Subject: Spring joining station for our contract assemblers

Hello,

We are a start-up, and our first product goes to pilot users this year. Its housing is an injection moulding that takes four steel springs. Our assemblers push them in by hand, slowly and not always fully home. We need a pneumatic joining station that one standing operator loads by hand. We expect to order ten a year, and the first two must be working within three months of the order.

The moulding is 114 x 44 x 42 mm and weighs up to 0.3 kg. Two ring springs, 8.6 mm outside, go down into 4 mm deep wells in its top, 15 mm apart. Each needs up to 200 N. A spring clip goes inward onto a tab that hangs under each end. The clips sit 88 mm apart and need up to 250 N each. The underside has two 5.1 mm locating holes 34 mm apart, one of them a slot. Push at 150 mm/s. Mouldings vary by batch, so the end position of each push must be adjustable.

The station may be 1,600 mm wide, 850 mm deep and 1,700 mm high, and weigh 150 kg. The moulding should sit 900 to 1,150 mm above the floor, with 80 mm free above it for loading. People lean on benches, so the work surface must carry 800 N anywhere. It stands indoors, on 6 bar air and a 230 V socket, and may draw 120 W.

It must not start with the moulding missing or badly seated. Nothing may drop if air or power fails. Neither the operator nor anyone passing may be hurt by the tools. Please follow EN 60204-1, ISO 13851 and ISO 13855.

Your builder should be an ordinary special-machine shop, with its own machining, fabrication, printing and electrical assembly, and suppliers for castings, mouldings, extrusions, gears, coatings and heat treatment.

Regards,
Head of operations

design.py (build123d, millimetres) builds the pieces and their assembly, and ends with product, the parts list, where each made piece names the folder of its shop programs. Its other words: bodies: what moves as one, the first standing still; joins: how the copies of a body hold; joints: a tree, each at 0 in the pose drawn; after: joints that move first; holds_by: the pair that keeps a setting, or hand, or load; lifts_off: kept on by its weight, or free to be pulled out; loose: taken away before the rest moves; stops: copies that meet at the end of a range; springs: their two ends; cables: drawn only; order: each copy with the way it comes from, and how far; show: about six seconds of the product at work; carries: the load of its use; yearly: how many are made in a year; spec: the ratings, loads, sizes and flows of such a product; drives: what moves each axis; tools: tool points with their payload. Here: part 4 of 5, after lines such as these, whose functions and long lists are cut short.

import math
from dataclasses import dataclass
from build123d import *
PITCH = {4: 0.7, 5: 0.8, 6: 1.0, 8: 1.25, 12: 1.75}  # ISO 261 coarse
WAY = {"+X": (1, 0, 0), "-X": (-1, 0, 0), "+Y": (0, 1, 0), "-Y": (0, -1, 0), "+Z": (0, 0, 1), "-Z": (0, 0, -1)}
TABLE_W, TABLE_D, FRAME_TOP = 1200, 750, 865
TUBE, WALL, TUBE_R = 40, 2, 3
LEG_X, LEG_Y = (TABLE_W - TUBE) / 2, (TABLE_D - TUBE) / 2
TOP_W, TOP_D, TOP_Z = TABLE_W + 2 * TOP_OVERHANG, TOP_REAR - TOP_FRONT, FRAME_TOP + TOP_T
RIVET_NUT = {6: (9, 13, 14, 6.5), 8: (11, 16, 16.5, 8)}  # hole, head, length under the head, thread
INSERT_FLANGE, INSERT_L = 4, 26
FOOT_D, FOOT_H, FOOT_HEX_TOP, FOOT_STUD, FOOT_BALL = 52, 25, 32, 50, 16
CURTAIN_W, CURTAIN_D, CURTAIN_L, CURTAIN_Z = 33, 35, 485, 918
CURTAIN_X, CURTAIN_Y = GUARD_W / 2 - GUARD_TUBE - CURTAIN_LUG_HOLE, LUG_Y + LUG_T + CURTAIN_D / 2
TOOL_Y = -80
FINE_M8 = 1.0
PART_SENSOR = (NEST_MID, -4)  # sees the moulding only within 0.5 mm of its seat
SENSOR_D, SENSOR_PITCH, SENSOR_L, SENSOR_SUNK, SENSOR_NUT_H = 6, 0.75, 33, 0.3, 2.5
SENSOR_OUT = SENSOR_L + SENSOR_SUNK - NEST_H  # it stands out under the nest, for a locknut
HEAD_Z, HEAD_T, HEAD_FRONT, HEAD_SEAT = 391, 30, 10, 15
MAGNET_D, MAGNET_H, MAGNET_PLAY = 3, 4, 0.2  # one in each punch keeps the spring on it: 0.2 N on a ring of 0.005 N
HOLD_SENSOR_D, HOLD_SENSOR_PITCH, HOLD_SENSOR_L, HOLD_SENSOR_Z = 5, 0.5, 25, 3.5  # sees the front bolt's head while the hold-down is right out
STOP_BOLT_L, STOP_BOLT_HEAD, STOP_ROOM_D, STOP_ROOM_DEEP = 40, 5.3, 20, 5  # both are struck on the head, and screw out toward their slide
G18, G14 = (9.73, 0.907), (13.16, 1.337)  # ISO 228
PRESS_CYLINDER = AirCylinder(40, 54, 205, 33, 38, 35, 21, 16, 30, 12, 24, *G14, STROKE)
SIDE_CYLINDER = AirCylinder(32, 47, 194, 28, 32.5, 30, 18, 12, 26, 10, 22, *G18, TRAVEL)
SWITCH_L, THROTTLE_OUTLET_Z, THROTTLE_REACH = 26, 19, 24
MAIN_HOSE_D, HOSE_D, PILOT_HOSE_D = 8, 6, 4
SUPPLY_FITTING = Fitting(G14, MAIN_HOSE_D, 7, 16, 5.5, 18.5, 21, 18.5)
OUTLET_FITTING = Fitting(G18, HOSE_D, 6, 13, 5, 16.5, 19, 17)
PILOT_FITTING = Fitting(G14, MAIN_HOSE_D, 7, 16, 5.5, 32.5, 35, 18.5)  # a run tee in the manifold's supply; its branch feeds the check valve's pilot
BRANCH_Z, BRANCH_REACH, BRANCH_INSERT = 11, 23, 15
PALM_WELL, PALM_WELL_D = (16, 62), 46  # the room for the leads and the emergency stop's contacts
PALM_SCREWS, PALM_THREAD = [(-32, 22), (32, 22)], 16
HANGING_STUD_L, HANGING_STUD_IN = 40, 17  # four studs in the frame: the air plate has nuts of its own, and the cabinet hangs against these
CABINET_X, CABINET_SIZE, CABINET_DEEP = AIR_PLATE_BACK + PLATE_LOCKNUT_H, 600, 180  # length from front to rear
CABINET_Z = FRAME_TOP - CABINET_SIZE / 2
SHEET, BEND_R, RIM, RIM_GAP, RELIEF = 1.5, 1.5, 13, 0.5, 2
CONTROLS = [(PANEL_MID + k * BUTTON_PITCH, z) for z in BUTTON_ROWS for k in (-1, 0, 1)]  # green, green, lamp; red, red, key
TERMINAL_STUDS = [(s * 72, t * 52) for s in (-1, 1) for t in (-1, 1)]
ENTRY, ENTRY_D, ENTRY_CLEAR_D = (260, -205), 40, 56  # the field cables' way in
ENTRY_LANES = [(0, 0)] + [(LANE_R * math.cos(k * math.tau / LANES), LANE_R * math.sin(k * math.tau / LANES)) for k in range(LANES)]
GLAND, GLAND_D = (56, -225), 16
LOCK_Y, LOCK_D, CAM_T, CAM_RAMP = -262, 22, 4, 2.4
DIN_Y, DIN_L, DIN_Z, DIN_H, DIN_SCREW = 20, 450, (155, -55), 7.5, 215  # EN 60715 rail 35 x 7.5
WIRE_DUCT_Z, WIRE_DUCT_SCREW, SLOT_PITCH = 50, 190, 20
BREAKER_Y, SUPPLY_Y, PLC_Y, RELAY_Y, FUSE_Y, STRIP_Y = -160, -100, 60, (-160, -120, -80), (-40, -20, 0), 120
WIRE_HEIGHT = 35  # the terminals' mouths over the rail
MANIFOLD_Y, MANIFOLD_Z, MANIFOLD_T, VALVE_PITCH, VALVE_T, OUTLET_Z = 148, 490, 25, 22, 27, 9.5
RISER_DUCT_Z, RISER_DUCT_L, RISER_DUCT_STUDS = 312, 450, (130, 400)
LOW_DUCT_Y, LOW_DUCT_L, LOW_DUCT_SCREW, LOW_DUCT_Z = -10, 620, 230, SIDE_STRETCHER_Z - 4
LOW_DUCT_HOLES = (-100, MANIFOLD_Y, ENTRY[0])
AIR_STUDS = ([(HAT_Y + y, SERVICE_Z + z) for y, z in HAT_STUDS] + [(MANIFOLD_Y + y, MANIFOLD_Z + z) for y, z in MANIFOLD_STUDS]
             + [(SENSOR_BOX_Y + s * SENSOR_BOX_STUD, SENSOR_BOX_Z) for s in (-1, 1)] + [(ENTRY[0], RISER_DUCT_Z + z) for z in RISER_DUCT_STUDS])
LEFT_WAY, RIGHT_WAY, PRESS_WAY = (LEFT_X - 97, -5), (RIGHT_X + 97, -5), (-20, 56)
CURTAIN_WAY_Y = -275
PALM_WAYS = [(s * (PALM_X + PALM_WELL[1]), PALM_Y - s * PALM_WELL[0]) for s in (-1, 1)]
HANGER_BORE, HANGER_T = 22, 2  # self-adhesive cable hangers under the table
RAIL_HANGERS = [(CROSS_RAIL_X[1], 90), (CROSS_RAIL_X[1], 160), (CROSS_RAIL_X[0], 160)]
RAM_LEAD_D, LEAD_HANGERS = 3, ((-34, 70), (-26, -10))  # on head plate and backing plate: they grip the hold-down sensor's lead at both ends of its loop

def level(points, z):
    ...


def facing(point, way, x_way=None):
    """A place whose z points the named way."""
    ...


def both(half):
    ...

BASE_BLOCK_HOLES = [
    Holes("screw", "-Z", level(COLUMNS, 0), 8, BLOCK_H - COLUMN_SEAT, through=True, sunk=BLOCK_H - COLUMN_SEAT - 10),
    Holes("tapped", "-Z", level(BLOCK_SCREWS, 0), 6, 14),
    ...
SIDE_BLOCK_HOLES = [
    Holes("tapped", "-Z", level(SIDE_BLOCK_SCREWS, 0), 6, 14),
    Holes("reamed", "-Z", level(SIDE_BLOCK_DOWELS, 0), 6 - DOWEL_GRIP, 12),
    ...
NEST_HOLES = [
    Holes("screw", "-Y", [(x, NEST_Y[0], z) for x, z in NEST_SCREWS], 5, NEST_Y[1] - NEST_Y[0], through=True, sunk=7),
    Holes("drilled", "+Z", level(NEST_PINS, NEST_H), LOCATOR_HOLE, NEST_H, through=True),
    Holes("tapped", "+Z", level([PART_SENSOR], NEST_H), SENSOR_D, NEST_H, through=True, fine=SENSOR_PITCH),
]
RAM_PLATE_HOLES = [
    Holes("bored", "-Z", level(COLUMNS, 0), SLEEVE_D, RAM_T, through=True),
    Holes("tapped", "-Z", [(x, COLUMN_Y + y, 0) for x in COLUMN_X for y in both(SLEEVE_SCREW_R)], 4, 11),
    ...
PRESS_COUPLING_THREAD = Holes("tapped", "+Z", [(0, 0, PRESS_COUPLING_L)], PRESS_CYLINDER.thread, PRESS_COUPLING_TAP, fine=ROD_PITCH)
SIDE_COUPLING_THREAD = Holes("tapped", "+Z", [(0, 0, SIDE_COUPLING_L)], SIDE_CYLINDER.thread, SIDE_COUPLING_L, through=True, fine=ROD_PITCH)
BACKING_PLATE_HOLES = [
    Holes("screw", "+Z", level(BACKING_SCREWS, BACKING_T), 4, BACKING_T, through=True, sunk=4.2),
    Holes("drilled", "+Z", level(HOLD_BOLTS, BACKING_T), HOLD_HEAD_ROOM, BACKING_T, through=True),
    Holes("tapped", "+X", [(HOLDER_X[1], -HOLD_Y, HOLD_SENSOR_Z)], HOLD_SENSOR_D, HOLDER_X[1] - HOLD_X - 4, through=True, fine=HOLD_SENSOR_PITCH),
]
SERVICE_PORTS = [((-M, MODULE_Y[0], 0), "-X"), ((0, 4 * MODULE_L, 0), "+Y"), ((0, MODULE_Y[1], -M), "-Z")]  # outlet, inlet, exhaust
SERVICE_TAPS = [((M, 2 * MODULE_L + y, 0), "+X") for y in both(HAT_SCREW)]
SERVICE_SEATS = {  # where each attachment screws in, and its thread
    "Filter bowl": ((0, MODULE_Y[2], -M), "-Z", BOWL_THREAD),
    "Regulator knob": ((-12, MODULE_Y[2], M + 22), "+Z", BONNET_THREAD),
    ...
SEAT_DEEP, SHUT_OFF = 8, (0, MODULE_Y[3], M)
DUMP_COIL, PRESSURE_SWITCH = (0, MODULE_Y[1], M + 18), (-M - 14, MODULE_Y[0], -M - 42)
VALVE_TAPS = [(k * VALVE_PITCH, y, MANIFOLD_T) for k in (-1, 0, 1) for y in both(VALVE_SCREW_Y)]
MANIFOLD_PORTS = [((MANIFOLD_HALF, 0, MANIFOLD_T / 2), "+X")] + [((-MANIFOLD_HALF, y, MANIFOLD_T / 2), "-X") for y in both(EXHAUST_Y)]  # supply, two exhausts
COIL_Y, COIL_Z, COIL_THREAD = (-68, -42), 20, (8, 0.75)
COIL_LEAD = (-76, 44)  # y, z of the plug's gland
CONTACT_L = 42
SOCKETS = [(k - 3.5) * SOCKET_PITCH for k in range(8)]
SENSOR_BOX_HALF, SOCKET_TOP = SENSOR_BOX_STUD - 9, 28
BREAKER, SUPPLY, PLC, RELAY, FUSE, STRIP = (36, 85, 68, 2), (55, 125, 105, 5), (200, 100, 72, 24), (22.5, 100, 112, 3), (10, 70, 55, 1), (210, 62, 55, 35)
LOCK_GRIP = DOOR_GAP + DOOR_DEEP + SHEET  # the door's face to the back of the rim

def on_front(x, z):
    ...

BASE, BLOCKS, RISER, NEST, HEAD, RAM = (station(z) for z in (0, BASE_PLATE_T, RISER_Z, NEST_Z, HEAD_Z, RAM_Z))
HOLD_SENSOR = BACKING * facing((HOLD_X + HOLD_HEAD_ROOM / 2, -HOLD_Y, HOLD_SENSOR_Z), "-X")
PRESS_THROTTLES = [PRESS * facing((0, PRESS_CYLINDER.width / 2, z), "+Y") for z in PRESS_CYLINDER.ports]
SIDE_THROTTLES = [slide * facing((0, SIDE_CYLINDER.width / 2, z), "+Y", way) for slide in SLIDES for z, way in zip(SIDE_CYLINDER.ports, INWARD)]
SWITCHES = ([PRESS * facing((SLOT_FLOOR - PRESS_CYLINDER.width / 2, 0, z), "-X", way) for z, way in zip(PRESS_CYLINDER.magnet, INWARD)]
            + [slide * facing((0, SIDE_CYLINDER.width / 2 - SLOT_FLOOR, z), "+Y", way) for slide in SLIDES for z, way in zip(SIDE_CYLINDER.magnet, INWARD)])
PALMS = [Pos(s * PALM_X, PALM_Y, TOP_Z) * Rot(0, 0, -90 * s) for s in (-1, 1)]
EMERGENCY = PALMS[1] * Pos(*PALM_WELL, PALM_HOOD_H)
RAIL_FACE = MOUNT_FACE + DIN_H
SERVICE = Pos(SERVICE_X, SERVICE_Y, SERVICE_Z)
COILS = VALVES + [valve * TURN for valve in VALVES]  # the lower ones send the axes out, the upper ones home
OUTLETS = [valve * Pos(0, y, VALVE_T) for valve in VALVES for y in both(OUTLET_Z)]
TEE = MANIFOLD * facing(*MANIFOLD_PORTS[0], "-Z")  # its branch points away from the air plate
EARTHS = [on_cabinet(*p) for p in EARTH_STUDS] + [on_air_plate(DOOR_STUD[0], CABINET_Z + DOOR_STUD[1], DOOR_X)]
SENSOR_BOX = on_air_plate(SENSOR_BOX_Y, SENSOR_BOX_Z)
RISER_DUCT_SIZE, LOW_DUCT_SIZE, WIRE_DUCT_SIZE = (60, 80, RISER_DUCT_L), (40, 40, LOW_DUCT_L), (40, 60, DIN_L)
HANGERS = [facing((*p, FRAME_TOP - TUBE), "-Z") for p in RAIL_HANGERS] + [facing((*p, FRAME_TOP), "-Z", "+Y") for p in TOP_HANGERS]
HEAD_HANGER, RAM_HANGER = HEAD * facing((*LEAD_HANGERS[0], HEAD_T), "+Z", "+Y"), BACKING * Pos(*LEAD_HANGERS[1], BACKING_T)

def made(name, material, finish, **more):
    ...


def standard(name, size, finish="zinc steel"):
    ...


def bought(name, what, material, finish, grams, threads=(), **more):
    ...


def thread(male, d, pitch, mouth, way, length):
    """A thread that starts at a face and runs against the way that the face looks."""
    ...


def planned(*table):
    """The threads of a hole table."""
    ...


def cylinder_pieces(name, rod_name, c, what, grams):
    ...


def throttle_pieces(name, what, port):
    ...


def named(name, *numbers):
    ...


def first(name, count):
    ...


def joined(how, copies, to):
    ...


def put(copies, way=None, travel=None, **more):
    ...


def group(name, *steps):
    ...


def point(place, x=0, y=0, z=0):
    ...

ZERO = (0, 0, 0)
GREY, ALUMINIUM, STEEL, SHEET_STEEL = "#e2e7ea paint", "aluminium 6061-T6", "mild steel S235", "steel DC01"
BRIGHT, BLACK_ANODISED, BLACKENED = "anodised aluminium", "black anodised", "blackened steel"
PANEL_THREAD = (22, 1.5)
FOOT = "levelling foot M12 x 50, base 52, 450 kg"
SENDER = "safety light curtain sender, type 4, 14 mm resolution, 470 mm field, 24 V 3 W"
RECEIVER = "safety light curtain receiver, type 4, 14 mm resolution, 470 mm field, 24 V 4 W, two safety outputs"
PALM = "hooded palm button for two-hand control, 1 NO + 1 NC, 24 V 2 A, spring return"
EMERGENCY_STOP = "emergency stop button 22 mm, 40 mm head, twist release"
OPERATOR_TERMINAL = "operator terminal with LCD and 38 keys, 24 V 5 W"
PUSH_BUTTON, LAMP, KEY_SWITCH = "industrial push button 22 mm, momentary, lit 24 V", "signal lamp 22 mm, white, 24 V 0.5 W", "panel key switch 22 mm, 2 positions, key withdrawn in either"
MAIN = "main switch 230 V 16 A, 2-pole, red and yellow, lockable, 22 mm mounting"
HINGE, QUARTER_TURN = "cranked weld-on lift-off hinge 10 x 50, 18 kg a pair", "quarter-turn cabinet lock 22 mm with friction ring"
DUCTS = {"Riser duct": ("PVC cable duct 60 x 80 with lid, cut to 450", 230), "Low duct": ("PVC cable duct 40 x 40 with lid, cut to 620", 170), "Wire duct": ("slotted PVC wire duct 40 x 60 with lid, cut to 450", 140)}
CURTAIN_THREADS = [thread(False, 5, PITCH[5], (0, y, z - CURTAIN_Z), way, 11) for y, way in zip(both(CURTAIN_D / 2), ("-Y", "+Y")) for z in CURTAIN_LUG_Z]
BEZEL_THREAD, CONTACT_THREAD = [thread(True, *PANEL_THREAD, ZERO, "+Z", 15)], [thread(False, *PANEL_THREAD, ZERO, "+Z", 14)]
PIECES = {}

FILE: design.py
for entry in (
    *[made(name, STEEL, GREY) for name in ("Leg", "Long rail", "Rear rail", "Left rail", "Right rail", "Cross rail", "Right stretcher", "Guard post", "Guard beam",
                                           "Guard top side", "Guard low side", "Guard low rear", "Guard low front", "Guard tab", "Curtain bracket")],
    made("Tabletop", "phenolic laminate", "#262a36 plastic"),
    *[made(name, "polycarbonate (PC)", "#d8e4ee plastic") for name in ("Front strip", "Side panel", "Rear panel", "Top panel")],
    *[made(name, ALUMINIUM, BRIGHT) for name in ("Base plate", "Front plate", "Riser", "Head plate", "Right bracket")],
    *[made(name, ALUMINIUM, BRIGHT, threads=planned(*holes)) for name, holes in (("Base block", BASE_BLOCK_HOLES), ("Side block", SIDE_BLOCK_HOLES), ("Ram plate", RAM_PLATE_HOLES))],
    *[made(name, ALUMINIUM, BLACK_ANODISED) for name in ("Left bracket", "Left carriage", "Right carriage")],
    made("Nest", "acetal (POM)", "white plastic", threads=planned(*NEST_HOLES)),
    *[made(name, "hardened shaft steel", "steel") for name in ("Column", "Guide shaft")],
    made("Guide sleeve", "free-cutting steel 11SMnPb30", BLACKENED),
    *[made(name, "steel C45", "zinc steel") for name in ("Hold-down pad", "Punch holder")],
    *[made(name, "steel C45", "zinc steel", threads=planned(*holes)) for name, holes in (
        ("Press coupling", [PRESS_COUPLING_THREAD]), ("Side coupling", [SIDE_COUPLING_THREAD]), ("Backing plate", BACKING_PLATE_HOLES))],
    *[made(name, "steel C45", BLACKENED) for name in ("Left arm", "Right arm")],
    *[made(name, "tool steel O1", BLACKENED) for name in ("Thrust plate", "Side punch")],
    made("Punch", "tool steel O1", "steel"),
    *[made(name, "brass C360", "brass") for name in ("Stop sleeve", "Punch pilot")],
    made("Hold-down spring", "stainless steel 304", "stainless steel"),
    made("Pad facing", "rubber NBR", "black rubber"),
    *[made(name, SHEET_STEEL, "#d5dce0 paint") for name in ("Cabinet shell", "Cabinet floor", "Cabinet roof", "Door")],
    *[made(name, "galvanised steel DX51D", "zinc steel") for name in ("Mounting plate", "Service bracket")],
    made("Air plate", "aluminium 5052-H32", "aluminium"),

    *[standard(name, "ISO4762 " + size) for name, size in (
        ("Guard screw", "M6x40"), ("Base screw", "M6x20"), ("Front screw", "M5x12"), ("Tooling screw", "M8x35"), ("Riser screw", "M6x30"), ("Nest screw", "M5x40"),
        ("Column foot screw", "M8x25"), ("Column head screw", "M8x20"), ("Press cylinder screw", "M6x35"), ("Sleeve screw", "M4x16"), ("Holder screw", "M6x40"),
        ("Backing screw", "M4x12"), ("Side cylinder screw", "M6x25"), ("Shaft screw", "M6x20"), ("Arm screw", "M6x25"), ("Punch screw", "M6x20"), ("Palm screw", "M5x35"),
        ("Service screw", "M5x12"), ("Valve screw", "M4x35"), ("Mounting screw", "M6x12"))],
    *[standard(name, size) for name, size in (
        ("Curtain screw", "ISO7380 M5x12"), ("Rail screw", "ISO7380 M4x6"), ("Cam screw", "ISO7380 M5x8"), ("Thrust screw", "ISO10642 M4x16"), ("Duct screw", "TAPPING 4.2x9.5"), ("Panel screw", "TAPPING 4.2x9.5"),
        ("Foot nut", "ISO4035 M12"), ("Locknut", "ISO4035 M8x1"), ("Press rod nut", "ISO4035 M12x1.25"), ("Side rod nut", "ISO4035 M10x1.25"), ("Plate nut", "ISO4032 M5"),
        ("Carriage screw", "ISO7380 M4x6"), ("Hanging stud", f"ROD M8x{HANGING_STUD_L}"), ("Plate locknut", "ISO4035 M8"), ("Cabinet nut", "ISO4032 M8"),
        ("Earth nut", "ISO4032 M5"), ("Terminal nut", "ISO4032 M4"), ("Punch washer", "ISO7089 M6"), ("Plate stud", "STUD M5x16"), ("Earth stud", "STUD M5x16"), ("Standoff", "STANDOFF M6x12"))],
    *[standard(name, "ISO2338 " + size, "steel") for name, size in (
        ("Base dowel", "6x24"), ("Arm dowel", "6x24"), ("Riser dowel", "6x20"), ("Holder dowel", "5x16"))],
    standard("Magnet", f"MAGNET {MAGNET_D}x{MAGNET_H}", "nickel"),
    bought("Locating pin", "dowel pin 5 m6 x 45, one end with a cone point, hardened and ground", "hardened steel", "steel", 6.6),
    bought("Earth washer", "serrated lock washer DIN 6798 A M5, 10 x 0.6", "spring steel", "zinc steel", 0.2),
    bought("Tooling washer", "large or penny washer ISO7093 M8, 24 x 2, zinc steel", "zinc steel", "zinc steel", 6.2),
    bought("Contact washer", "serrated lock washer DIN 6798 A M8, 15 x 0.8", "spring steel", "zinc steel", 0.7),
    bought("Palm washer", "large or penny washer ISO7093 M5, 15 x 1, zinc steel", "zinc steel", "zinc steel", 1.2),
    *[bought(name, f"blind rivet nut M{d}, flat head, sheet 0.5-3, steel", "zinc steel", "zinc steel", grams, [thread(False, d, PITCH[d], (0, 0, -RIVET_NUT[d][2]), "-Z", RIVET_NUT[d][3])])
      for name, d, grams in (("Top rivet nut", 6, 4.3), ("Side rivet nut", 8, 6.7))],
    bought("Tube insert", "threaded tube insert M12 for square tube 40 x 2, ribbed nylon with a steel bush", "pa6", "black plastic", 45, [thread(False, 12, PITCH[12], (0, 0, INSERT_L), "+Z", INSERT_L + INSERT_FLANGE)]),
    bought("Foot stud", FOOT, "zinc steel", "zinc steel", 72, [thread(True, 12, PITCH[12], (0, 0, FOOT_HEX_TOP), "-Z", FOOT_STUD)]),
    bought("Foot base", FOOT, "pa6", "black plastic", 22),
    bought("Cable bush", "push-in cable bush for a 36 mm hole", "pa6", "black plastic", 6),
    bought("Cable hanger", "self-adhesive cable holder for a 22 mm bundle", "pa6", "black plastic", 3),
    bought("Lead hanger", f"self-adhesive cable holder for a {RAM_LEAD_D} mm lead", "pa6", "white plastic", 0.6),
    bought("Stop bolt", "hexagon bolt ISO 8676 M8 x 1 x 40, class 10.9", "alloy steel", BLACKENED, 19, [thread(True, 8, FINE_M8, ZERO, "+Z", STOP_BOLT_L)]),
    bought("Shoulder screw", "shoulder screw 6 x 70, M5, ISO 7379, 12.9", "alloy steel 12.9", "steel", 19, [thread(True, 5, PITCH[5], ZERO, "+Z", 9.5)]),
    bought("Ram bush", "wrapped composite bush 16 x 18 x 10", "mild steel strip with sintered bronze and PTFE lining", "tin-plated steel", 4),
    bought("Slide bush", "wrapped composite bush 12 x 14 x 8", "mild steel strip with sintered bronze and PTFE lining", "tin-plated steel", 2.4),

    cylinder_pieces("Press cylinder", "Press rod", PRESS_CYLINDER, "ISO air cylinder 40 x 100, magnetic piston, 754 N at 6 bar", (755, 365)),
    cylinder_pieces("Side cylinder", "Side rod", SIDE_CYLINDER, "ISO air cylinder 32 x 100, magnetic piston, 483 N at 6 bar", (570, 200)),
    throttle_pieces("Check throttle", "one-way flow control with pilot-operated check valve and release button G1/4, 6 mm tube, 4 mm pilot with a vented piston, 10 bar", G14),
    throttle_pieces("Press throttle", "one-way flow control with release button G1/4, 6 mm tube, 10 bar", G14),
    throttle_pieces("Side throttle", "one-way flow control with release button G1/8, 6 mm tube, 10 bar", G18),
    bought("Cylinder switch", "magnetic cylinder switch with slot clip, PNP, 24 V 10 mA", "pa6", "black plastic", 8),
    bought("Service unit", "air service unit G1/4, 10 bar: shut-off valve, filter regulator, dump valve, soft-start valve with outlet branch", "aluminium", "#e6eaee paint", 1900,
           [thread(False, *G14, *port, 12) for port in SERVICE_PORTS] + [thread(False, 5, PITCH[5], *tap, 12) for tap in SERVICE_TAPS]
           + [thread(False, *size, at, way, SEAT_DEEP + 1) for at, way, size in SERVICE_SEATS.values()]),
    *[bought(name, what, material, finish, grams, [thread(True, *SERVICE_SEATS[name][2], ZERO, "+Z", SEAT_DEEP)]) for name, what, material, finish, grams in (
        ("Filter bowl", "screw-in filter bowl with drain, 10 bar", "pc", "#9fb2c8 plastic", 70),
        ("Regulator knob", "regulator bonnet with locking knob, 0.5 to 10 bar", "pa6", "black plastic", 90),
        ("Pressure gauge", "pressure gauge 42 mm, G1/8 at the back, 0 to 10 bar", "abs", "black plastic", 55),
        ("Pressure switch", "pressure switch G1/8, 0.5 to 10 bar, changeover contact, 24 V 1 A", "pa6", "black plastic", 110),
        ("Dump valve coil", "solenoid pilot with coil and plug, 24 V 3 W", "pa6 over copper", "black plastic", 140))],
    bought("Shut-off knob", "lockable knob of a shut-off valve, push-on", "pa6", "black plastic", 22),
    bought("Manifold", "manifold for three valves, G1/4, 10 bar", "aluminium", "aluminium", 290,
           [thread(False, *G14, *port, 10) for port in MANIFOLD_PORTS] + [thread(False, 4, PITCH[4], p, "+Z", 10) for p in VALVE_TAPS]),
    bought("Valve", "pneumatic 5/3 valve, closed centre, spring centred, G1/8, 10 bar, with a throttle in each exhaust and base gasket, without coils", "aluminium", "aluminium", 95,
           [thread(False, *G18, (0, y, VALVE_T), "+Z", 8) for y in both(OUTLET_Z)] + [thread(True, *COIL_THREAD, (0, y, COIL_Z), way, 7) for y, way in zip(both(6 - COIL_Y[0]), ("-Y", "+Y"))]),
    bought("Valve coil", "solenoid coil with plug, 24 V 3 W", "pa6 over copper", "black plastic", 55),
    bought("Coil nut", "coil nut M8 x 0.75", "pa6", "black plastic", 1, [thread(False, *COIL_THREAD, ZERO, "-Z", 5)]),
    *[bought(name, f"straight push-in fitting {port} for {f.hose} mm hose, 10 bar", "brass", "nickel", grams, [thread(True, *f.port, ZERO, "+Z", f.thread_l)]) for name, port, f, grams in (
        ("Supply fitting", "G1/4", SUPPLY_FITTING, 20), ("Outlet fitting", "G1/8", OUTLET_FITTING, 14))],
    bought("Pilot fitting", "push-in run tee G1/4 for 8 mm hose, with a swivel branch for 4 mm hose, 10 bar", "brass", "nickel", 28, [thread(True, *G14, ZERO, "+Z", PILOT_FITTING.thread_l)]),
    bought("Silencer", "sintered bronze silencer G1/4", "bronze", "bronze", 14, [thread(True, *G14, ZERO, "+Z", 6)]),
    *[bought(name, what, "pvc", "#b9bec8 plastic", grams) | bought(name + " lid", "lid of a " + what.replace(" with lid", ""), "pvc", "#b9bec8 plastic", grams // 3) for name, (what, grams) in DUCTS.items()],

    bought("Curtain sender", SENDER, "aluminium", "#f2b91e paint", 620, CURTAIN_THREADS),
    bought("Sender window", SENDER, "acrylic", "#401418 plastic", 20),
    bought("Sender display", SENDER, "acrylic", "#3d4f73 plastic", 0.5),
    bought("Curtain receiver", RECEIVER, "aluminium", "#f2b91e paint", 640, CURTAIN_THREADS),
    bought("Receiver window", RECEIVER, "acrylic", "#401418 plastic", 20),
    bought("Palm base", PALM, "pa6", "#202229 plastic", 190, [thread(False, 5, PITCH[5], p, "-Z", PALM_THREAD) for p in level(PALM_SCREWS, 0)]),
    bought("Palm dome", PALM, "pc", "#3b4058 plastic", 35),
    bought("White hood", PALM, "pc", "white plastic", 90),
    bought("Yellow hood", PALM, "pc", "#f5cc33 plastic", 88),
    bought("Emergency stop collar", EMERGENCY_STOP, "pa6", "#f5cc33 plastic", 14, [thread(True, *PANEL_THREAD, ZERO, "+Z", 14)]),
    bought("Emergency stop head", EMERGENCY_STOP, "pa6", "#cf2233 plastic", 22),
    bought("Stop contacts", "contact block with ring nut 22 mm, 2 NC, 24 V 2 A", "pa66", "grey plastic", 33, CONTACT_THREAD),
    bought("Contact block", "contact and lamp block with ring nut 22 mm, 24 V 2 A", "pa66", "grey plastic", 33, CONTACT_THREAD),
    bought("Seat sensor", "capacitive proximity sensor M6 x 0.75, flush, set to 0.8 mm, PNP, 24 V 15 mA", "stainless steel", "stainless steel", 6, [thread(True, SENSOR_D, SENSOR_PITCH, ZERO, "+Z", SENSOR_L)]),
    bought("Hold-down sensor", "inductive proximity sensor M5 x 0.5, flush, 1.5 mm, PNP, 24 V 10 mA", "stainless steel", "stainless steel", 3,
           [thread(True, HOLD_SENSOR_D, HOLD_SENSOR_PITCH, ZERO, "+Z", HOLD_SENSOR_L)]),
    bought("Hold-down sensor nut", "sensor locknut M5 x 0.5", "stainless steel", "stainless steel", 0.4, [thread(False, HOLD_SENSOR_D, HOLD_SENSOR_PITCH, ZERO, "-Z", SENSOR_NUT_H)]),
    bought("Sensor nut", "sensor locknut M6 x 0.75", "stainless steel", "stainless steel", 0.5, [thread(False, SENSOR_D, SENSOR_PITCH, ZERO, "-Z", SENSOR_NUT_H)]),
    bought("Sensor box", "sensor distributor box, 8 sockets M8, 24 V 2 A", "pbt", "black plastic", 110),
    bought("Operator terminal", OPERATOR_TERMINAL, "abs", "#c4d0dc plastic", 480, [thread(True, 4, PITCH[4], p, "+Z", 10) for p in level(TERMINAL_STUDS, 0)]),
    bought("Terminal front", OPERATOR_TERMINAL, "pet", "#3d4f73 plastic", 8),
    bought("Terminal display", OPERATOR_TERMINAL, "glass", "#1f8a86 plastic", 2),
    bought("Terminal keys", OPERATOR_TERMINAL, "pet", "#dde4f0 plastic", 6),
    bought("Legend holder", "legend holder 30 x 50 for a 22 mm device", "pa66", "black plastic", 2),
    bought("Button bezel", PUSH_BUTTON, "pa66", "black plastic", 12, BEZEL_THREAD),
    bought("Green button", PUSH_BUTTON, "pc", "#12a89a plastic", 2.5),
    bought("Red button", PUSH_BUTTON, "pc", "#dd3a48 plastic", 2.5),
    bought("Lamp bezel", LAMP, "pa66", "white plastic", 12, BEZEL_THREAD),
    bought("Lamp lens", LAMP, "pc", "white plastic", 4),
    bought("Key switch", KEY_SWITCH, "pa66", "black plastic", 28, BEZEL_THREAD),
    bought("Key", "key for the key switch, with a spare on a split ring", "brass", "nickel", 15),
    bought("Main switch plate", MAIN, "pa6", "#f5cc33 plastic", 30, [thread(True, *PANEL_THREAD, ZERO, "+Z", 14)]),
    bought("Main switch knob", MAIN, "pa6", "#a8323f plastic", 35),
    bought("Main switch body", "switch body for a 22 mm main switch, 230 V 16 A, 2-pole, with ring nut", "pa6", "black plastic", 95, CONTACT_THREAD),
    bought("DIN rail", "top-hat rail EN 60715 35 x 7.5, cut to 450", "zinc steel", "zinc steel", 150),
    bought("Breaker", "circuit breaker 230 V 6 A, 2-pole, with rail clip", "pa66", "white plastic", 220),
    bought("Power supply", "switching power supply 230 V to 24 V 5 A, 120 W, with rail clip", "aluminium", "aluminium", 620),
    bought("PLC", "compact PLC 24 V 10 W, 24 inputs, 16 outputs 0.5 A, with rail clip", "pc", "dark grey plastic", 650),
    bought("Safety relay", "dual-channel safety relay with monitored or automatic reset and feedback loop, 24 V 2 W, 3 NO + 1 NC contacts 6 A, with rail clip", "pa66", "#f5cc33 plastic", 200),
    bought("Two-hand relay", "two-hand control relay ISO 13851 type IIIC with feedback loop, 24 V 2 W, contacts 6 A, with rail clip", "pa66", "#f5cc33 plastic", 200),
    bought("Fuse terminal", "fuse terminal 24 V 2 A, with rail clip", "pa66", "black plastic", 18),
    bought("Sensor fuse", "fuse terminal 24 V 0.5 A, with rail clip", "pa66", "black plastic", 18),
    bought("Terminal strip", "35 double-level terminal blocks 2.5 mm2, four of them earthing, each with rail clip", "pa66", "grey plastic", 500),
    bought("Gland", "nylon cable gland M16 x 1.5 with strain relief, for a cord of 5 to 10 mm", "pa6", "grey plastic", 7, [thread(True, GLAND_D, 1.5, ZERO, "+Z", 9)]),
    bought("Gland nut", "locknut M16 x 1.5, nylon", "pa6", "grey plastic", 2, [thread(False, GLAND_D, 1.5, ZERO, "-Z", 5)]),
    bought("Grommet", "multi-cable entry grommet for a 40 mm hole, 14 ways, 1.5 mm panel", "rubber", "black rubber", 11),
    bought("Mains plug", "mains plug CEE 7/7, 230 V 16 A", "pvc", "#6f86a8 plastic", 55),
    bought("Hinge pin half", HINGE, "mild steel", "#d5dce0 paint", 48),
    bought("Hinge door half", HINGE, "mild steel", "#d5dce0 paint", 24),
    bought("Lock housing", QUARTER_TURN, "zinc", "chrome", 35, [thread(True, LOCK_D, 1.5, ZERO, "+Z", LOCK_GRIP - 1)]),
    bought("Lock spindle", QUARTER_TURN, "zinc", "chrome", 18, [thread(False, 5, PITCH[5], (0, 0, -LOCK_GRIP - CAM_T), "-Z", 11)]),
    bought("Lock nut", "panel nut M22 x 1.5", "zinc steel", "zinc steel", 9, [thread(False, LOCK_D, 1.5, ZERO, "-Z", 5)]),
    bought("Lock cam", "cam 32 mm for a quarter-turn lock", "zinc steel", "zinc steel", 17),
    bought("Door gasket", "self-adhesive EPDM sponge strip 8 x 6", "foam", "black rubber", 16),

    bought("Moulding", "the customer's injection moulding", "pa6", "#17171c plastic", 110, prop=True),
    bought("Spring clip", "the customer's spring clip", "spring steel", BLACKENED, 1, prop=True),
    bought("Ring spring", "the customer's ring spring", "spring steel", BLACKENED, 0.4, prop=True),
):
    PIECES |= entry


BUSH_COPIES = {"Left": named("Slide bush", 1, 2, 3), "Right": named("Slide bush", 4, 5, 6, 7)}


def slide_body(n, side):
    return (named(f"{side} carriage", 1) + named(f"{side} arm", 1) + named("Thrust plate", n + 1) + named("Thrust screw", 2 * n + 1, 2 * n + 2) + named("Magnet", n + 2)
            + [f"{name}-{n}" for name in ("Side rod", "Side rod nut", "Side coupling", "Side punch", "Punch washer", "Punch screw")]
            + BUSH_COPIES[side] + named("Arm screw", 2 * n - 1, 2 * n) + named("Arm dowel", 2 * n - 1, 2 * n))


BODIES = {
    "frame": ["Tabletop-1"],
    "ram": (["Ram plate-1", "Press rod-1", "Press rod nut-1", "Press coupling-1", "Thrust plate-1", "Punch holder-1", "Backing plate-1", "Hold-down sensor-1", "Hold-down sensor nut-1"]
            + ["Lead hanger-2"] + first("Ram bush", 4) + first("Sleeve screw", 4)
            + [copy for name in ("Thrust screw", "Guide sleeve", "Holder screw", "Holder dowel", "Backing screw", "Punch", "Punch pilot", "Magnet", "Hold-down spring") for copy in first(name, 2)]),
    "hold-down": ["Hold-down pad-1", "Pad facing-1"] + first("Shoulder screw", 2) + first("Stop sleeve", 2),
    "left slide": slide_body(1, "Left") + ["Carriage screw-1"],
    "right slide": slide_body(2, "Right"),
    "door": ["Door-1", "Lock housing-1", "Lock nut-1", "Earth stud-4", "Earth washer-4", "Earth nut-4"] + first("Hinge door half", 2),
    "latch": ["Lock spindle-1", "Lock cam-1", "Cam screw-1"],
    "left palm": ["Palm dome-1"],
    "right palm": ["Palm dome-2"],
    "key": ["Key-1"],
}

LOWER_GEAR = first("Safety relay", 2) + first("Fuse terminal", 2) + ["Two-hand relay-1", "Sensor fuse-1", "Terminal strip-1"]

# Frames and cabinet are MIG welded all round at each tube's end and along roof and floor, then powder coated.
# Before the coat, the seams are dressed, and the cut edges of the cabinet's rims and the door's flanges are broken 0.3 by hand.
# Every screw on the ram, the hold-down and the slides, the hanging studs and the lock's cam screw go in with medium threadlocker.
# Rivet nuts are drawn without their set bulge, and tube inserts, cable bushes and clinch studs without their ribs
JOINS = (
    [[rail_name, f"Leg-{n}", "weld"] for rail_name, ends in (("Long rail-1", (1, 3)), ("Long rail-2", (2, 4)), ("Rear rail-1", (2, 4)), ("Left rail-1", (1, 2)),
                                                             ("Cross rail-3", (1, 2)), ("Right rail-1", (3, 4)), ("Right stretcher-1", (3, 4))) for n in ends]
    + joined("weld", first("Cross rail", 2), "Long rail-1") + joined("weld", first("Cross rail", 2), "Rear rail-1")
    + [[rail_name, f"Guard post-{n}", "weld"] for rail_name, ends in (("Guard beam-1", (1, 3)), ("Guard beam-2", (2, 4)), ("Guard low rear-1", (2, 4)), ("Guard low front-1", (1, 3)), ("Guard top side-1", (1, 2)),
                                                                      ("Guard low side-1", (1, 2)), ("Guard top side-2", (3, 4)), ("Guard low side-2", (3, 4))) for n in ends]
    + joined("weld", first("Guard tab", 2), "Guard beam-1") + joined("weld", first("Curtain bracket", 4), named("Guard post", 1, 1, 3, 3))
    + joined("weld", ["Cabinet floor-1", "Cabinet roof-1"] + first("Hinge pin half", 2), "Cabinet shell-1") + joined("weld", first("Hinge door half", 2), "Door-1")
    + joined("press", first("Tube insert", 4), first("Leg", 4)) + joined("press", first("Cable bush", 3), "Tabletop-1")
    + joined("crimp", first("Top rivet nut", 6), named("Left rail", 1, 1) + named("Right rail", 1, 1) + named("Rear rail", 1, 1))
    + joined("crimp", first("Side rivet nut", 4), named("Right stretcher", 1, 1) + named("Right rail", 1, 1))
    + joined("press", first("Base dowel", 4), named("Base block", 1, 1) + named("Side block", 1, 1)) + joined("press", first("Riser dowel", 2), "Base block-1")
    + joined("press", first("Locating pin", 2), "Riser-1") + joined("press", first("Holder dowel", 2), "Ram plate-1")
    + joined("press", first("Arm dowel", 4), named("Left carriage", 1, 1) + named("Right carriage", 1, 1))
    + joined("press", first("Ram bush", 4), named("Guide sleeve", 1, 1, 2, 2)) + joined("press", BUSH_COPIES["Left"], "Left carriage-1") + joined("press", BUSH_COPIES["Right"], "Right carriage-1")
    + joined("press", first("Plate stud", len(AIR_STUDS)), "Air plate-1") + joined("press", first("Standoff", 4) + first("Earth stud", 3), "Cabinet shell-1")
    + joined("press", ["Earth stud-4", "Shut-off knob-1"], ["Door-1", "Service unit-1"])
    + joined("glue", first("Punch pilot", 2), first("Punch", 2))
    + joined("glue", first("Magnet", 4), first("Punch pilot", 2) + first("Side punch", 2)) + joined("glue", ["Pad facing-1", "Door gasket-1"], ["Hold-down pad-1", "Cabinet shell-1"])
    + joined("glue", first("Cable hanger", 7) + first("Lead hanger", 2), named("Cross rail", 2, 2, 1) + ["Tabletop-1"] * 4 + ["Head plate-1", "Backing plate-1"])
    + joined("clamp", first("Cylinder switch", 6), named("Press cylinder", 1, 1) + named("Side cylinder", 1, 1, 2, 2))
    + joined("clamp", ["Breaker-1", "Power supply-1", "PLC-1"], "DIN rail-1") + joined("clamp", LOWER_GEAR, "DIN rail-2")
    + [[f"{name} lid-1", f"{name}-1", "snap"] for name in DUCTS]
    + joined("rests", ["Moulding-1"], "Nest-1") + joined("clamp", first("Spring clip", 2), "Moulding-1") + joined("press", first("Ring spring", 2), "Moulding-1")
)


def side_unit(n, side, inward, outward):
    """A side slide is built on the bench, round its bracket."""
    pair, four = (2 * n - 1, 2 * n), range(4 * n - 3, 4 * n + 1)
    return group(
        f"{side} unit",
        put(f"{side} bracket-1"), put([f"Side cylinder-{n}", f"Side rod-{n}"], outward, 80), put(named("Side cylinder screw", *four), inward, 70),
        put(f"Side rod nut-{n}", inward, 40), put(named("Guide shaft", *pair), inward, 60), put(named("Shaft screw", *pair), outward, 220),
        group(f"{side} carriage", put(f"{side} carriage-1"), put(BUSH_COPIES[side][:2], outward, 30), put(BUSH_COPIES[side][2:], inward, 30),
              put(named("Arm dowel", *pair), "+Z", 30), *[put("Carriage screw-1", "-Y", 20)] * (side == "Left")),
        put(f"@{side} carriage", inward, 180), put(f"Side coupling-{n}", inward, 170), put(f"Thrust plate-{n + 1}", inward, 160),
        put(named("Thrust screw", 2 * n + 1, 2 * n + 2), inward, 170),
        put(f"{side} arm-1", "+Z", 40), put(named("Arm screw", *pair), "+Z", 50),
        put(f"Side punch-{n}", "+Z", 30), put(f"Magnet-{n + 2}", inward, 20), put(f"Punch washer-{n}", "+Z", 30), put(f"Punch screw-{n}", "+Z", 40),
        put(named("Cylinder switch", 2 * n + 1, 2 * n + 2), "+Z", 80), *[put([f"Side throttle-{k}", f"Side throttle body-{k}"], "+Z", 80) for k in pair])


ORDER = [
    # Table
    put("Leg-1"), put(["Left rail-1", "Cross rail-3"], "+Y", 60), put("Leg-2", "+Y", 60), put(["Long rail-1", "Long rail-2", "Rear rail-1"], "+X", 60),
    put(first("Cross rail", 2), "+Z", 60), put(named("Leg", 3, 4), "+X", 60), put(["Right rail-1", "Right stretcher-1"], "+X", 60),
    put(first("Top rivet nut", 6), "+Z", 30), put(first("Side rivet nut", 4), "+X", 30), put(first("Tube insert", 4), "-Z", 40),
    *[step for n in range(1, 5) for step in (group(f"foot {n}", put([f"Foot stud-{n}", f"Foot base-{n}"]), put(f"Foot nut-{n}", "+Z", 60)), put(f"@foot {n}", "-Z", 60))],
    put("Tabletop-1", "+Z", 30), put(first("Cable bush", 3), "+Z", 30), put(first("Cable hanger", 7), "-Z", 70),
    # Press, built from its head plate down
    group("press",
          put("Head plate-1"), put(first("Column", 2), "-Z", 30), put(first("Column head screw", 2), "+Z", 40),
          put(["Press cylinder-1", "Press rod-1"], "+Z", 70), put(first("Press cylinder screw", 4), "-Z", 350), put("Press rod nut-1", "-Z", 350),
          group("ram", put("Ram plate-1"), put(first("Holder dowel", 2), "-Y", 30)), put("@ram", "-Z", 330),
          put("Press coupling-1", "-Z", 350), put("Thrust plate-1", "-Z", 310), put(first("Thrust screw", 2), "-Z", 310),
          *[step for n in (1, 2) for step in (
              group(f"sleeve {n}", put(f"Guide sleeve-{n}"), put(f"Ram bush-{2 * n - 1}", "-Z", 30), put(f"Ram bush-{2 * n}", "+Z", 30)), put(f"@sleeve {n}", "-Z", 330))],
          put(first("Sleeve screw", 4), "-Z", 310),
          group("tool",
                put("Hold-down pad-1"), put("Pad facing-1", "-Z", 10), put(first("Stop sleeve", 2), "+Z", 10), put(first("Hold-down spring", 2), "+Z", 50),
                put("Punch holder-1", "+Z", 20), put(first("Shoulder screw", 2), "+Z", 90), put(first("Punch", 2), "+Z", 90),
                put(first("Punch pilot", 2), "-Z", 20), put(first("Magnet", 2), "-Z", 20), put("Backing plate-1", "+Z", 20), put(first("Backing screw", 2), "+Z", 30),
                put("Hold-down sensor-1", "+X", 40), put("Hold-down sensor nut-1", "+X", 20), put("Lead hanger-2", "+Z", 20)),
          put("@tool", "-Y", 40), put(first("Holder screw", 2), "-Y", 60),
          *[put([f"{name}-1", f"{name} body-1"], "+Y", 60) for name in ("Check throttle", "Press throttle")], put(first("Cylinder switch", 2), "+X", 90), put("Lead hanger-1", "-X", 30),
          # Base and nest
          group("base block",
                put("Base block-1"), put(named("Base dowel", 1, 2), "-Z", 30), put(first("Riser dowel", 2), "+Z", 30),
                group("right stop", put("Stop bolt-2"), put("Locknut-2", "-X", 50)), put("@right stop", "+X", 50),
                put("Front plate-1", "-Y", 20), put(first("Front screw", 2), "-Y", 30),
                put("Riser-1", "+Z", 30), put(first("Riser screw", 2), "+Z", 80), put(first("Locating pin", 2), "+Z", 50),
                group("nest", put("Nest-1"), put("Seat sensor-1", "-Z", 40), put("Sensor nut-1", "-Z", 20)),
                put("@nest", "+Z", 50), put(first("Nest screw", 2), "-Y", 220)),
          put("@base block", "-Z", 120), put(first("Column foot screw", 2), "-Z", 80), put("Base plate-1", "-Z", 30), put(first("Base screw", 4), "-Z", 40),
          group("side block", put("Side block-1"), put(named("Base dowel", 3, 4), "-Z", 30), put("Stop bolt-1", "-X", 60), put("Locknut-1", "+X", 30)),
          put("@side block", path=[[0, 0, 20], [-80, 0, 0]]), put(named("Base screw", 5, 6), "-Z", 40)),
    put("@press", "+Z", 30),
    side_unit(1, "Left", "+X", "-X"), put("@Left unit", path=[[-40, 0, 0], [0, 0, 60]]),
    side_unit(2, "Right", "-X", "+X"), put("@Right unit", path=[[40, 0, 0], [0, 0, 60]]),
    put(first("Tooling washer", 8), "-Z", 60), put(first("Tooling screw", 8), "-Z", 90),
    # Palm buttons
    put(["Palm base-1", "Palm dome-1", "White hood-1"], "+Z", 30),
    group("right palm button", put(["Palm base-2", "Palm dome-2", "Yellow hood-1"]), put(["Emergency stop collar-1", "Emergency stop head-1"], "+Z", 30), put("Stop contacts-1", "-Z", 70)),
    put("@right palm button", "+Z", 30), put(first("Palm washer", 4), "-Z", 60), put(first("Palm screw", 4), "-Z", 90),
    # Guard and curtain
    group("guard",
          put("Guard post-1"), put(["Guard top side-1", "Guard low side-1"], "+Y", 40), put("Guard post-2", "+Y", 40),
          put(["Guard beam-1", "Guard beam-2", "Guard low rear-1", "Guard low front-1"], "+X", 40), put(named("Guard post", 3, 4), "+X", 40), put(["Guard top side-2", "Guard low side-2"], "+X", 40),
          put(first("Guard tab", 2), "-Y", 20), put(first("Curtain bracket", 4), "-Y", 20)),
    put("@guard", "+Z", 660), *[put(named("Guard screw", n, n + 1), path=[[0, 0, 70], aside]) for n, aside in ((1, [-60, 0, 0]), (3, [60, 0, 0]), (5, [0, 60, 0]))],
    put(["Curtain sender-1", "Sender window-1", "Sender display-1"], "+Y", 40), put(["Curtain receiver-1", "Receiver window-1"], "+Y", 40), put(first("Curtain screw", 4), "-Y", 40),
    put("Front strip-1", "+Y", 40), put(first("Panel screw", 3), "+Y", 60),
    put("Side panel-1", "-X", 40), put(named("Panel screw", *range(4, 10)), "-X", 60), put("Side panel-2", "+X", 40), put(named("Panel screw", *range(10, 16)), "+X", 60),
    put("Rear panel-1", "+Y", 40), put(named("Panel screw", *range(16, 22)), "+Y", 60), put("Top panel-1", "+Z", 40), put(named("Panel screw", *range(22, 28)), "+Z", 60),
    # Air equipment
    put("Low duct-1", "-X", 50), put(first("Duct screw", 2), "-X", 60), put("Low duct lid-1", "-X", 20),

    group("air",
          put("Air plate-1"), put(first("Plate stud", len(AIR_STUDS)), "+X", 30),
          group("service unit", put("Service unit-1"), *[put(f"{name}-1", way, 40) for name, (_, way, _) in SERVICE_SEATS.items()],
                put("Shut-off knob-1", "+Z", 70), put("Supply fitting-1", "-X", 50), put("Supply fitting-2", "+Y", 30),
                put("Silencer-1", "-Z", 130), put("Service bracket-1", "+X", 20), put(first("Service screw", 2), "+X", 70)),
          put("@service unit", "-X", 30),
          group("valves", put("Manifold-1"), put(first("Valve", 3), "-X", 20), put(first("Valve screw", 6), "-X", 50),
                put(first("Valve coil", 3), "-Z", 50), put(first("Coil nut", 3), "-Z", 30), put(named("Valve coil", 4, 5, 6), "+Z", 50), put(named("Coil nut", 4, 5, 6), "+Z", 30),
                put(first("Outlet fitting", 6), "-X", 30), put("Pilot fitting-1", "-Y", 30), put(named("Silencer", 2, 3), "+Y", 30)),
          put("@valves", "-X", 180), put(["Sensor box-1", "Riser duct-1"], "-X", 180), put(first("Plate nut", len(AIR_STUDS)), "-X", 180), put("Riser duct lid-1", "-X", 100)),
    put(first("Hanging stud", 4), "+X", 50), put("@air", "+X", 180), put(first("Plate locknut", 4), "+X", 40),
    # Cabinet
    group("cabinet",
          put("Cabinet shell-1"), put("Cabinet floor-1", "-Z", 30), put("Cabinet roof-1", "+Z", 30), put(first("Hinge pin half", 2), "+Y", 20),
          put(first("Standoff", 4) + first("Earth stud", 3), "-X", 30), put(first("Earth washer", 3), "+X", 200), put(first("Earth nut", 3), "+X", 200), put("Grommet-1", "-X", 20),
          put("Gland-1", "-Z", 20), put("Gland nut-1", path=[[0, 0, 30], [150, 0, 0]]),
          put(["Operator terminal-1", "Terminal front-1", "Terminal display-1", "Terminal keys-1"], "-Y", 50), put(first("Terminal nut", 4), "+Y", 60),
          put(first("Legend holder", 5), "-Y", 30), put(first("Button bezel", 4) + first("Green button", 2) + first("Red button", 2), "-Y", 40),
          put(["Lamp bezel-1", "Lamp lens-1"], "-Y", 40), put("Key switch-1", "-Y", 40), put("Key-1", "-Y", 40), put(first("Contact block", 6), "+Y", 40),
          put(["Main switch plate-1", "Main switch knob-1"], "-Y", 60), put("Main switch body-1", "+Y", 40)),
    put("@cabinet", "+X", 40),
    *[put(named(name, n, n + 1), path=[[20, 0, 0], [0, 0, inward], [200, 0, 0]]) for name in ("Contact washer", "Cabinet nut") for n, inward in ((1, 10), (3, -10))],
    group("gear", put("Mounting plate-1"), put(first("DIN rail", 2) + ["Wire duct-1"], "+X", 70), put(first("Rail screw", 6), "+X", 80), put("Wire duct lid-1", "+X", 20)),
    put("@gear", "+X", 200), put(first("Mounting screw", 4), "+X", 200),
    put(["Breaker-1", "Power supply-1", "PLC-1"] + LOWER_GEAR, "+X", 200),
    put("Door gasket-1", "+X", 30),
    group("door",
          put("Door-1"), put(first("Hinge door half", 2), "+Y", 20), put("Earth stud-4", "+X", 30), put("Earth washer-4", "-X", 30), put("Earth nut-4", "-X", 30),
          put(["Lock housing-1", "Lock spindle-1"], "+X", 40), put("Lock nut-1", "-X", 40), put("Lock cam-1", "-X", 20), put("Cam screw-1", "-X", 20)),
    put("@door", path=[[0, 0, 22], [0, 10, 0], [60, 0, 0]]), put("Mains plug-1", "+X", 100),
    # The work
    group("work", put("Moulding-1"), put("Spring clip-1", "-X", 40), put("Spring clip-2", "+X", 40), put(first("Ring spring", 2), "+Z", 20)),
    put("@work", path=[[0, 0, 30], [0, -320, 0]]),
]


# ---------------------------------------------------------------- Hoses and cables
def run(d, finish, *points):
    """Points are (x, y, z), with a direction and a body after them where these matter."""
    at, through = [Vector(p[:3]) for p in points], []
    for k, p in enumerate(points):
        before, after = at[k] - at[max(k - 1, 0)], at[min(k + 1, len(at) - 1)] - at[k]
        way = Vector(WAY[p[3]]) if len(p) > 3 else (before.normalized() + after.normalized()).normalized()
        through.append([p[4] if len(p) > 4 else "frame", [round(v, 1) for v in at[k]], [round(v, 3) for v in way]])
    return {"d": d, "finish": finish, "through": through}


HOSE, CLEAR_HOSE, LEAD, WIRE, EARTH = "#5f93d8 plastic", "#b4c8ea plastic", "#a9b6cf plastic", "#27408f plastic", "#7fb332 plastic"
UNDER = FRAME_TOP - 10  # just under the tabletop
LOW = FRAME_TOP - TUBE - 22  # clear of the cross rails
WIRE_X, DUCT_Z = RAIL_FACE + WIRE_HEIGHT, CABINET_Z + WIRE_DUCT_Z
UPPER_Z, LOWER_Z = (CABINET_Z + z for z in DIN_Z)
ENTRY_Y, ENTRY_Z = ENTRY[0], CABINET_Z + ENTRY[1]
RISER_TOP = RISER_DUCT_Z + RISER_DUCT_L
RESET = 1  # among the panel's controls
LOW_DUCT_X = LEG_X - TUBE / 2 - LOW_DUCT_SIZE[1] / 2


def hung(k, lane):
    """Through a hanger, on its way to the left or to the front; lane 6 is the middle one."""
    r, turn = 7 * (lane < 6), lane * math.tau / 6
    return (*point(HANGERS[k], 0, r * math.sin(turn), HANGER_T + HANGER_BORE / 2 + r * math.cos(turn)), "-X" if k < len(RAIL_HANGERS) else "-Y")


def to_front(s, lane):
    """From the riser duct to the front left (s = -1) or front right of the table, out of sight behind the front rail."""
    return [(440, 200 + 3 * lane, LOW + 6), hung(1, lane), hung(2, lane), (-370, 150 - 3 * lane, 835), hung(3, lane), hung(4, lane)] if s < 0 else [(490, 190, 826 + 5 * lane), hung(5, lane), hung(6, lane)]


def plugged(place, f, way):
    """The end of a hose, from the floor of a fitting to its collar."""
    return [(*point(place, z=z), way) for z in (f.high - f.insert + 1, f.high)]


def from_valve(n):
    """A working hose, from its outlet up to the table's underside."""
    x, y, z = point(OUTLETS[n], z=OUTLET_FITTING.high)
    out = 32 + 12 * (1 - n % 2)
    return plugged(OUTLETS[n], OUTLET_FITTING, "-X") + [(x - out, y, z + out, "+Z"), (x - out + 14, y, 700, "+Z"), (x - out - 70, y - 20, LOW - 12 - 2 * n, "-X")]


def to_throttle(place):
    """The last 10 mm of a hose, into the socket on the place's x axis."""
    way = next(name for name, v in WAY.items() if (Vector(v) + place.x_axis.direction).length < 0.01)
    return [(*point(place, x, 0, THROTTLE_OUTLET_Z), way) for x in (THROTTLE_REACH, THROTTLE_REACH - 10)]


def rise(x, y, top):
    """Up through the tabletop."""
    return [(x, y, UNDER, "+Z"), (x, y, top, "+Z")]


def from_socket(n):
    """A sensor's lead, from its socket up to the table's underside."""
    x, y, z = point(SENSOR_BOX, SOCKETS[n], 0, SOCKET_TOP)
    return [(x, y, z, "-X"), (x - 50, y, z + 20), (x - 130, y - 10, LOW, "-X")]


def from_strip(n, lane_x):
    """A field cable, from the terminal strip out through the cabinet's back into the riser duct."""
    y, (dy, dz) = STRIP_Y + 90 - 12 * n, ENTRY_LANES[n]
    return [(WIRE_X, y, LOWER_Z - STRIP[1] / 2, "-Z"), (WIRE_X + 6, y + 10, ENTRY_Z + 70), (WIRE_X, ENTRY_Y + dy - 22, ENTRY_Z + dz + 8),
            (CABINET_X + 16, ENTRY_Y + dy, ENTRY_Z + dz, "-X"), (lane_x + 24, ENTRY_Y + dy, ENTRY_Z + dz, "-X")]


def up_riser(n, x=None):
    """On up the riser duct and out of its top."""
    x, (dy, dz) = x or 560 - 5 * n, ENTRY_LANES[n]
    return from_strip(n, x) + [(x, ENTRY_Y + dy, ENTRY_Z + dz + 24, "+Z"), (x, ENTRY_Y + dy, RISER_TOP, "+Z"), (x - 12, ENTRY_Y + dy - 16, LOW - 8)]


def along_low_duct(n, y, x):
    """On down into the low duct, along it and up through one of its holes."""
    dy, z = ENTRY_LANES[n][0] * 0.6, LOW_DUCT_Z - 4
    return from_strip(n, x) + [(x, ENTRY_Y + dy, LOW_DUCT_Z + 30, "-Z"), (x, ENTRY_Y + dy, LOW_DUCT_Z + 14, "-Z"), (x, ENTRY_Y + dy - 18, z, "-Y"), (x, y + 18, z, "-Y"),
                               (x, y, LOW_DUCT_Z + 14, "+Z"), (x, y, LOW_DUCT_Z + 40, "+Z")]


def via_duct(start, end, lane=0):
    """A wire between two rail-mounted devices, (y, z of the face), through the wire duct's slots."""
    (y0, z0), (y1, z1), x = start, end, WIRE_X + lane
    down, on, out = math.copysign(1, DUCT_Z - z0), math.copysign(1, y1 - y0), math.copysign(1, z1 - DUCT_Z)
    first_way, way, last_way = ("+Z" if down > 0 else "-Z"), ("+Y" if on > 0 else "-Y"), ("+Z" if out > 0 else "-Z")
    return run(4, WIRE, (x, y0, z0, first_way), (x, y0, DUCT_Z - 14 * down, first_way), (x, y0 + 14 * on, DUCT_Z, way), (x, y1 - 14 * on, DUCT_Z, way),
               (x, y1, DUCT_Z + 14 * out, last_way), (x, y1, z1, last_way))


def to_control(k):
    """From the PLC, or for the reset button from the emergency stop's relay, along the wire duct and out of its front end."""
    x, y, z = point(on_front(*CONTROLS[k]), z=-SHEET - CONTACT_L)
    lane, row = WIRE_X - 16 + 5 * (k % 3), DUCT_Z + (6 if k < 3 else -6)
    start, face, way, turn = (RELAY_Y[1], LOWER_Z + RELAY[1] / 2, "+Z", -12) if k == RESET else (PLC_Y - SLOT_PITCH * (4 - k // 3), UPPER_Z - PLC[1] / 2, "-Z", 12)
    return run(4, WIRE, (lane, start, face, way), (lane, start, row + turn, way), (lane, start - 12, row, "-Y"), (lane, DIN_Y - DIN_L / 2, row, "-Y"),
               ((lane + x) / 2, (DIN_Y - DIN_L / 2 + y) / 2 - 2, (row + z) / 2), (x, y, z, "-Y"))


PRESS_LOW, PRESS_HIGH = (to_throttle(place) for place in PRESS_THROTTLES)
WAY_X, WAY_Y = PRESS_WAY
HEAD_TOP = TOP_Z + HEAD_Z + HEAD_T
SWITCH_ENDS = [point(place, SWITCH_L / 2, 0, 8) for place in SWITCHES]
PALM_TERMINALS = [(*point(place, PALM_WELL[0], PALM_WELL[1] - PALM_WELL_D / 2, 11), way) for place, way in zip(PALMS, ("+X", "-X"))]
STOP_TERMINAL = (*point(EMERGENCY, 0, 3, -3 - CONTACT_L), "+Z")
SENSOR_TAIL = point(HOLD_SENSOR, z=-HOLD_SENSOR_L)
EARTH_ENDS = [point(place, z=16) for place in EARTHS]


def side_lines(n, way_at, approach):
    """Two hoses and two switch leads of one side unit."""
    (x, y), s, lines = way_at, (1, -1)[n], []
    for k, dx in enumerate((9 * s, -9 * s)):  # front, rear
        end, lead = to_throttle(SIDE_THROTTLES[2 * n + k]), SWITCH_ENDS[2 + 2 * n + k]
        lines.append(run(HOSE_D, HOSE, *from_valve(2 + 2 * n + k), *approach(k), *rise(x + dx, y, TOP_Z + 40), (x + dx, y - 36, end[0][2] + 4, "-Y"), *end))
        lines.append(run(4, LEAD, *from_socket(4 + 2 * n + k), *approach(2 + k), *rise(x + dx / 3, y - 9, TOP_Z + 45), (x + dx, y - 45, lead[2] + 14, "-Y"), (*lead, end[0][3])))
    return lines


# Supply rails: 230 V AC from the mains cord, through the main switch and a 6 A breaker; 24 V DC 5 A from the power supply, through three fuses that it can blow:
#   2 A: PLC 0.4 A, terminal 0.2 A, three relays with the palm and stop contacts 0.25 A, curtain 0.3 A
#   2 A: valve coils 0.5 A (four of the seven at a time), lamps 0.1 A
#   0.5 A: sensor box with eight sensors 0.1 A, pressure switch
# Press, left and right cylinder: one 5/3 closed-centre valve each, its two coils on PLC outputs 0 to 5, each on its own lead; the dump valve is on output 6.
# The relays cut the 24 V of all seven coils, without the PLC. Every axis then stops where it is, and none goes home: its valve shuts both lines (first channel),
#   and the dump valve vents the manifold (second channel), so that a spool that sticks has no air to give.
# The pressure switch, behind the dump valve, lies in the relays' feedback loop: they don't close again until the manifold has vented.
#   While the air builds up at each start, the PLC checks on the cylinder switches that no axis leaves home with its coils off.
#   Before an axis leaves home, its home coil is on for 0.3 s at least: this fills the rod's side, so that the throttles also hold the first stroke after a pause.
# All three relays lie in series, in both channels: an axis moves only while both palm buttons are held (pressed within 0.5 s), and the curtain is clear.
#   The emergency stop's relay waits for the reset button. The curtain's closes by itself after loading, and its third contact feeds the two-hand relay:
#   after a broken beam nothing moves until both buttons are released and pressed anew.
#   The key switch bridges no relay. It tells the PLC to run a whole cycle (RUN) or a single move (SET) while the buttons are held.
# Stopping time 0.09 s (curtain 15, relay 20, valve 25, run-down 30 ms; to be measured). ISO 13855 then asks 180 mm behind the curtain and 144 mm from the hooded buttons;
#   the carriages are 203 and 294 mm away.
# PLC inputs: six cylinder switches, seat sensor and hold-down sensor (sensor box, one multicore), pressure switch, three buttons, key switch, and the relays' signal contacts.
#   No cycle starts without the seat sensor. The hold-down sensor must go off at the bottom of the stroke, and be on again at the top: the moulding was held, and is stripped.
# Emergency stop, palm buttons and curtain bars: a dual-channel cable each, to the terminal strip and on to their relay.
# Air: 6 bar from the service unit, 8 mm to the manifold, 6 mm to each cylinder port.
#   The throttles in the valves' exhausts set the speed: the outgoing hose then stands under pressure, and the axis stops as its valve shuts.
#   The throttles in the cylinders' ports are set to twice that speed and locked; they hold an axis back if a hose pulls out.
#   The check valve in the press's lower port is piloted from the manifold's supply, through a 4 mm hose: it shuts whenever the dump valve vents,
#   and keeps the ram from coming down after a stop and during loading, even if a hose pulls out.
#   The shut valves keep air in the cylinders. The release buttons let it out, the press's upper one first, to free an axis by hand and before any work on it.
# A line here is one cable with all its cores: a supply line is live and return, the cord and the breaker's line also carry the earth
CABLES = [
    run(MAIN_HOSE_D, CLEAR_HOSE, *plugged(SERVICE * facing(*SERVICE_PORTS[0]), SUPPLY_FITTING, "-X"), (422, -122, 552, "-Z"), (420, -80, 480), (490, 0, 392), (575, 28, 430),
        *plugged(TEE, PILOT_FITTING, "+Y")[::-1]),
    run(HOSE_D, CLEAR_HOSE, *from_valve(0), hung(0, 0), (40, 50, 795, "-X"), *rise(WAY_X, WAY_Y - 11, HEAD_TOP - 60), (-20, 45, HEAD_TOP + 60, "+Z"), (-38, 29, HEAD_TOP + 88),
        (-56, 13, HEAD_TOP + 56, "-Z"), *PRESS_LOW),
    run(HOSE_D, CLEAR_HOSE, *from_valve(1), hung(0, 6), (40, 57, 800, "-X"), *rise(WAY_X, WAY_Y - 4, HEAD_TOP - 20), (-42, 52, HEAD_TOP + 60), (-66, 14, HEAD_TOP + 140, "+Z"), *PRESS_HIGH),
    run(PILOT_HOSE_D, CLEAR_HOSE, *[(*point(TEE, -x, 0, BRANCH_Z), "-X") for x in (BRANCH_REACH - BRANCH_INSERT + 1, BRANCH_REACH)], (536, 102, MANIFOLD_Z + 30, "+Z"), (460, 130, 700),
        (380, 170, LOW, "-X"), hung(0, 5), (40, 64, 806, "-X"), *rise(WAY_X + 8, WAY_Y, HEAD_TOP - 20), (2, 44, HEAD_TOP + 70), *to_throttle(PRESS_THROTTLES[0] * Rot(0, 0, 90))),
    run(4, LEAD, *from_socket(0), hung(0, 1), (40, 70, LOW, "-X"), *rise(WAY_X, WAY_Y + 3, HEAD_TOP - 20), (14, 56, HEAD_TOP + 50), (50, 10, HEAD_TOP + 104),
        (*SWITCH_ENDS[0][:2], SWITCH_ENDS[0][2] + 16, "-Z"), (*SWITCH_ENDS[0], "-Z")),
    run(4, LEAD, *from_socket(1), hung(0, 2), (40, 75, LOW, "-X"), *rise(WAY_X, WAY_Y + 8, HEAD_TOP - 20), (20, 62, HEAD_TOP + 16), (62, 24, HEAD_TOP + 24),
        (62, -26, HEAD_TOP + 70, "+Z"), (*SWITCH_ENDS[1], "+Z")),
    run(RAM_LEAD_D, LEAD, *from_socket(2), hung(0, 3), (40, 80, LOW, "-X"), *rise(WAY_X - 7, WAY_Y + 6, HEAD_TOP - 40),
        *[(*point(HEAD_HANGER, x, 0, HANGER_T + RAM_LEAD_D / 2), "-Y") for x in (22, -4)], (-62, -36, HEAD_TOP + 34), (-104, -60, HEAD_TOP + 40), (-92, -80, HEAD_TOP + 4),
        *[(*point(RAM_HANGER, x, 0, HANGER_T + RAM_LEAD_D / 2), "+X", "ram") for x in both(4)], (SENSOR_TAIL[0], SENSOR_TAIL[1] - 20, SENSOR_TAIL[2], "+X", "ram"),
        (SENSOR_TAIL[0] + 11, SENSOR_TAIL[1] - 10, SENSOR_TAIL[2], "+Y", "ram"), (*SENSOR_TAIL, "-X", "ram")),
    run(4, LEAD, *from_socket(3), hung(0, 4), (100, 30, 826), (PART_SENSOR[0] + 8, TOOL_Y + 26, 832), (PART_SENSOR[0], TOOL_Y + PART_SENSOR[1], FRAME_TOP, "+Z"), (*point(NEST, *PART_SENSOR, -SENSOR_OUT), "+Z")),
    *side_lines(0, LEFT_WAY, lambda k: [(200, 62, 772 + 7 * k), (-20, 30 + 6 * k, 730 + 19 * k, "-X"), (-200, 5, 790 + 6 * k), (-290, -3, 812 + 5 * k)]),
    *side_lines(1, RIGHT_WAY, lambda k: [(RIGHT_WAY[0] + 16, 22, LOW + 8)]),

    run(7, LEAD, *up_riser(0)[:-1], (570, ENTRY_Y - 28, RISER_TOP + 30, "-Y"), (*point(SENSOR_BOX, -SENSOR_BOX_HALF, 9, 14), "-Y")),
    *[run(5, LEAD, *up_riser(n), *to_front(s, 0), (s * CURTAIN_X, CURTAIN_WAY_Y + 24, 836, "-Y"), *rise(s * CURTAIN_X, CURTAIN_WAY_Y, TOP_Z),
          (s * CURTAIN_X, CURTAIN_WAY_Y - 14, TOP_Z + 34), (s * CURTAIN_X, CURTAIN_Y + CURTAIN_D / 2, CURTAIN_Z + 10, "-Y")) for n, s in ((1, -1), (2, 1))],
    *[run(4, LEAD, *up_riser(n), *to_front(s, lane), (x + dx, TUBE - LEG_Y, LOW, "-Y"), (x + dx, -LEG_Y - 15, LOW, "-Y"), *rise(x + dx, y, TOP_Z - 2), terminal)  # under the front rail
      for n, s, lane, (x, y), dx, terminal in ((3, -1, 1, PALM_WAYS[0], 0, PALM_TERMINALS[0]), (4, 1, 1, PALM_WAYS[1], -3, PALM_TERMINALS[1]), (5, 1, 2, PALM_WAYS[1], 3, STOP_TERMINAL))],
    *[run(4, LEAD, *along_low_duct(6 + k, MANIFOLD_Y + 6 * (1 - k), LOW_DUCT_X), (*point(COILS[k], 0, *COIL_LEAD), "+Z")) for k in range(3)],
    *[run(4, LEAD, *up_riser(11 + k, 565 + 5 * k)[:-1], (560 + 5 * k, 235, RISER_TOP + 26, "-Y"), (550 + 5 * k, 212, RISER_TOP - 10, "-Z"), (545 + 5 * k, 206, 680, "-Z"),
          (*point(COILS[3 + k], 0, *COIL_LEAD), "-Z")) for k in range(3)],
    run(4, LEAD, *along_low_duct(9, LOW_DUCT_HOLES[0] - 4, LOW_DUCT_X + 5), (570, -140, 450), (576, -182, 560), (566, -180, 644), (546, -134, 658),
        (*point(SERVICE, DUMP_COIL[0] + 20, DUMP_COIL[1] - 16, DUMP_COIL[2]), "+Y")),
    run(4, LEAD, *along_low_duct(10, LOW_DUCT_HOLES[0] + 4, LOW_DUCT_X - 5), (*point(SERVICE, *PRESSURE_SWITCH), "+Z")),
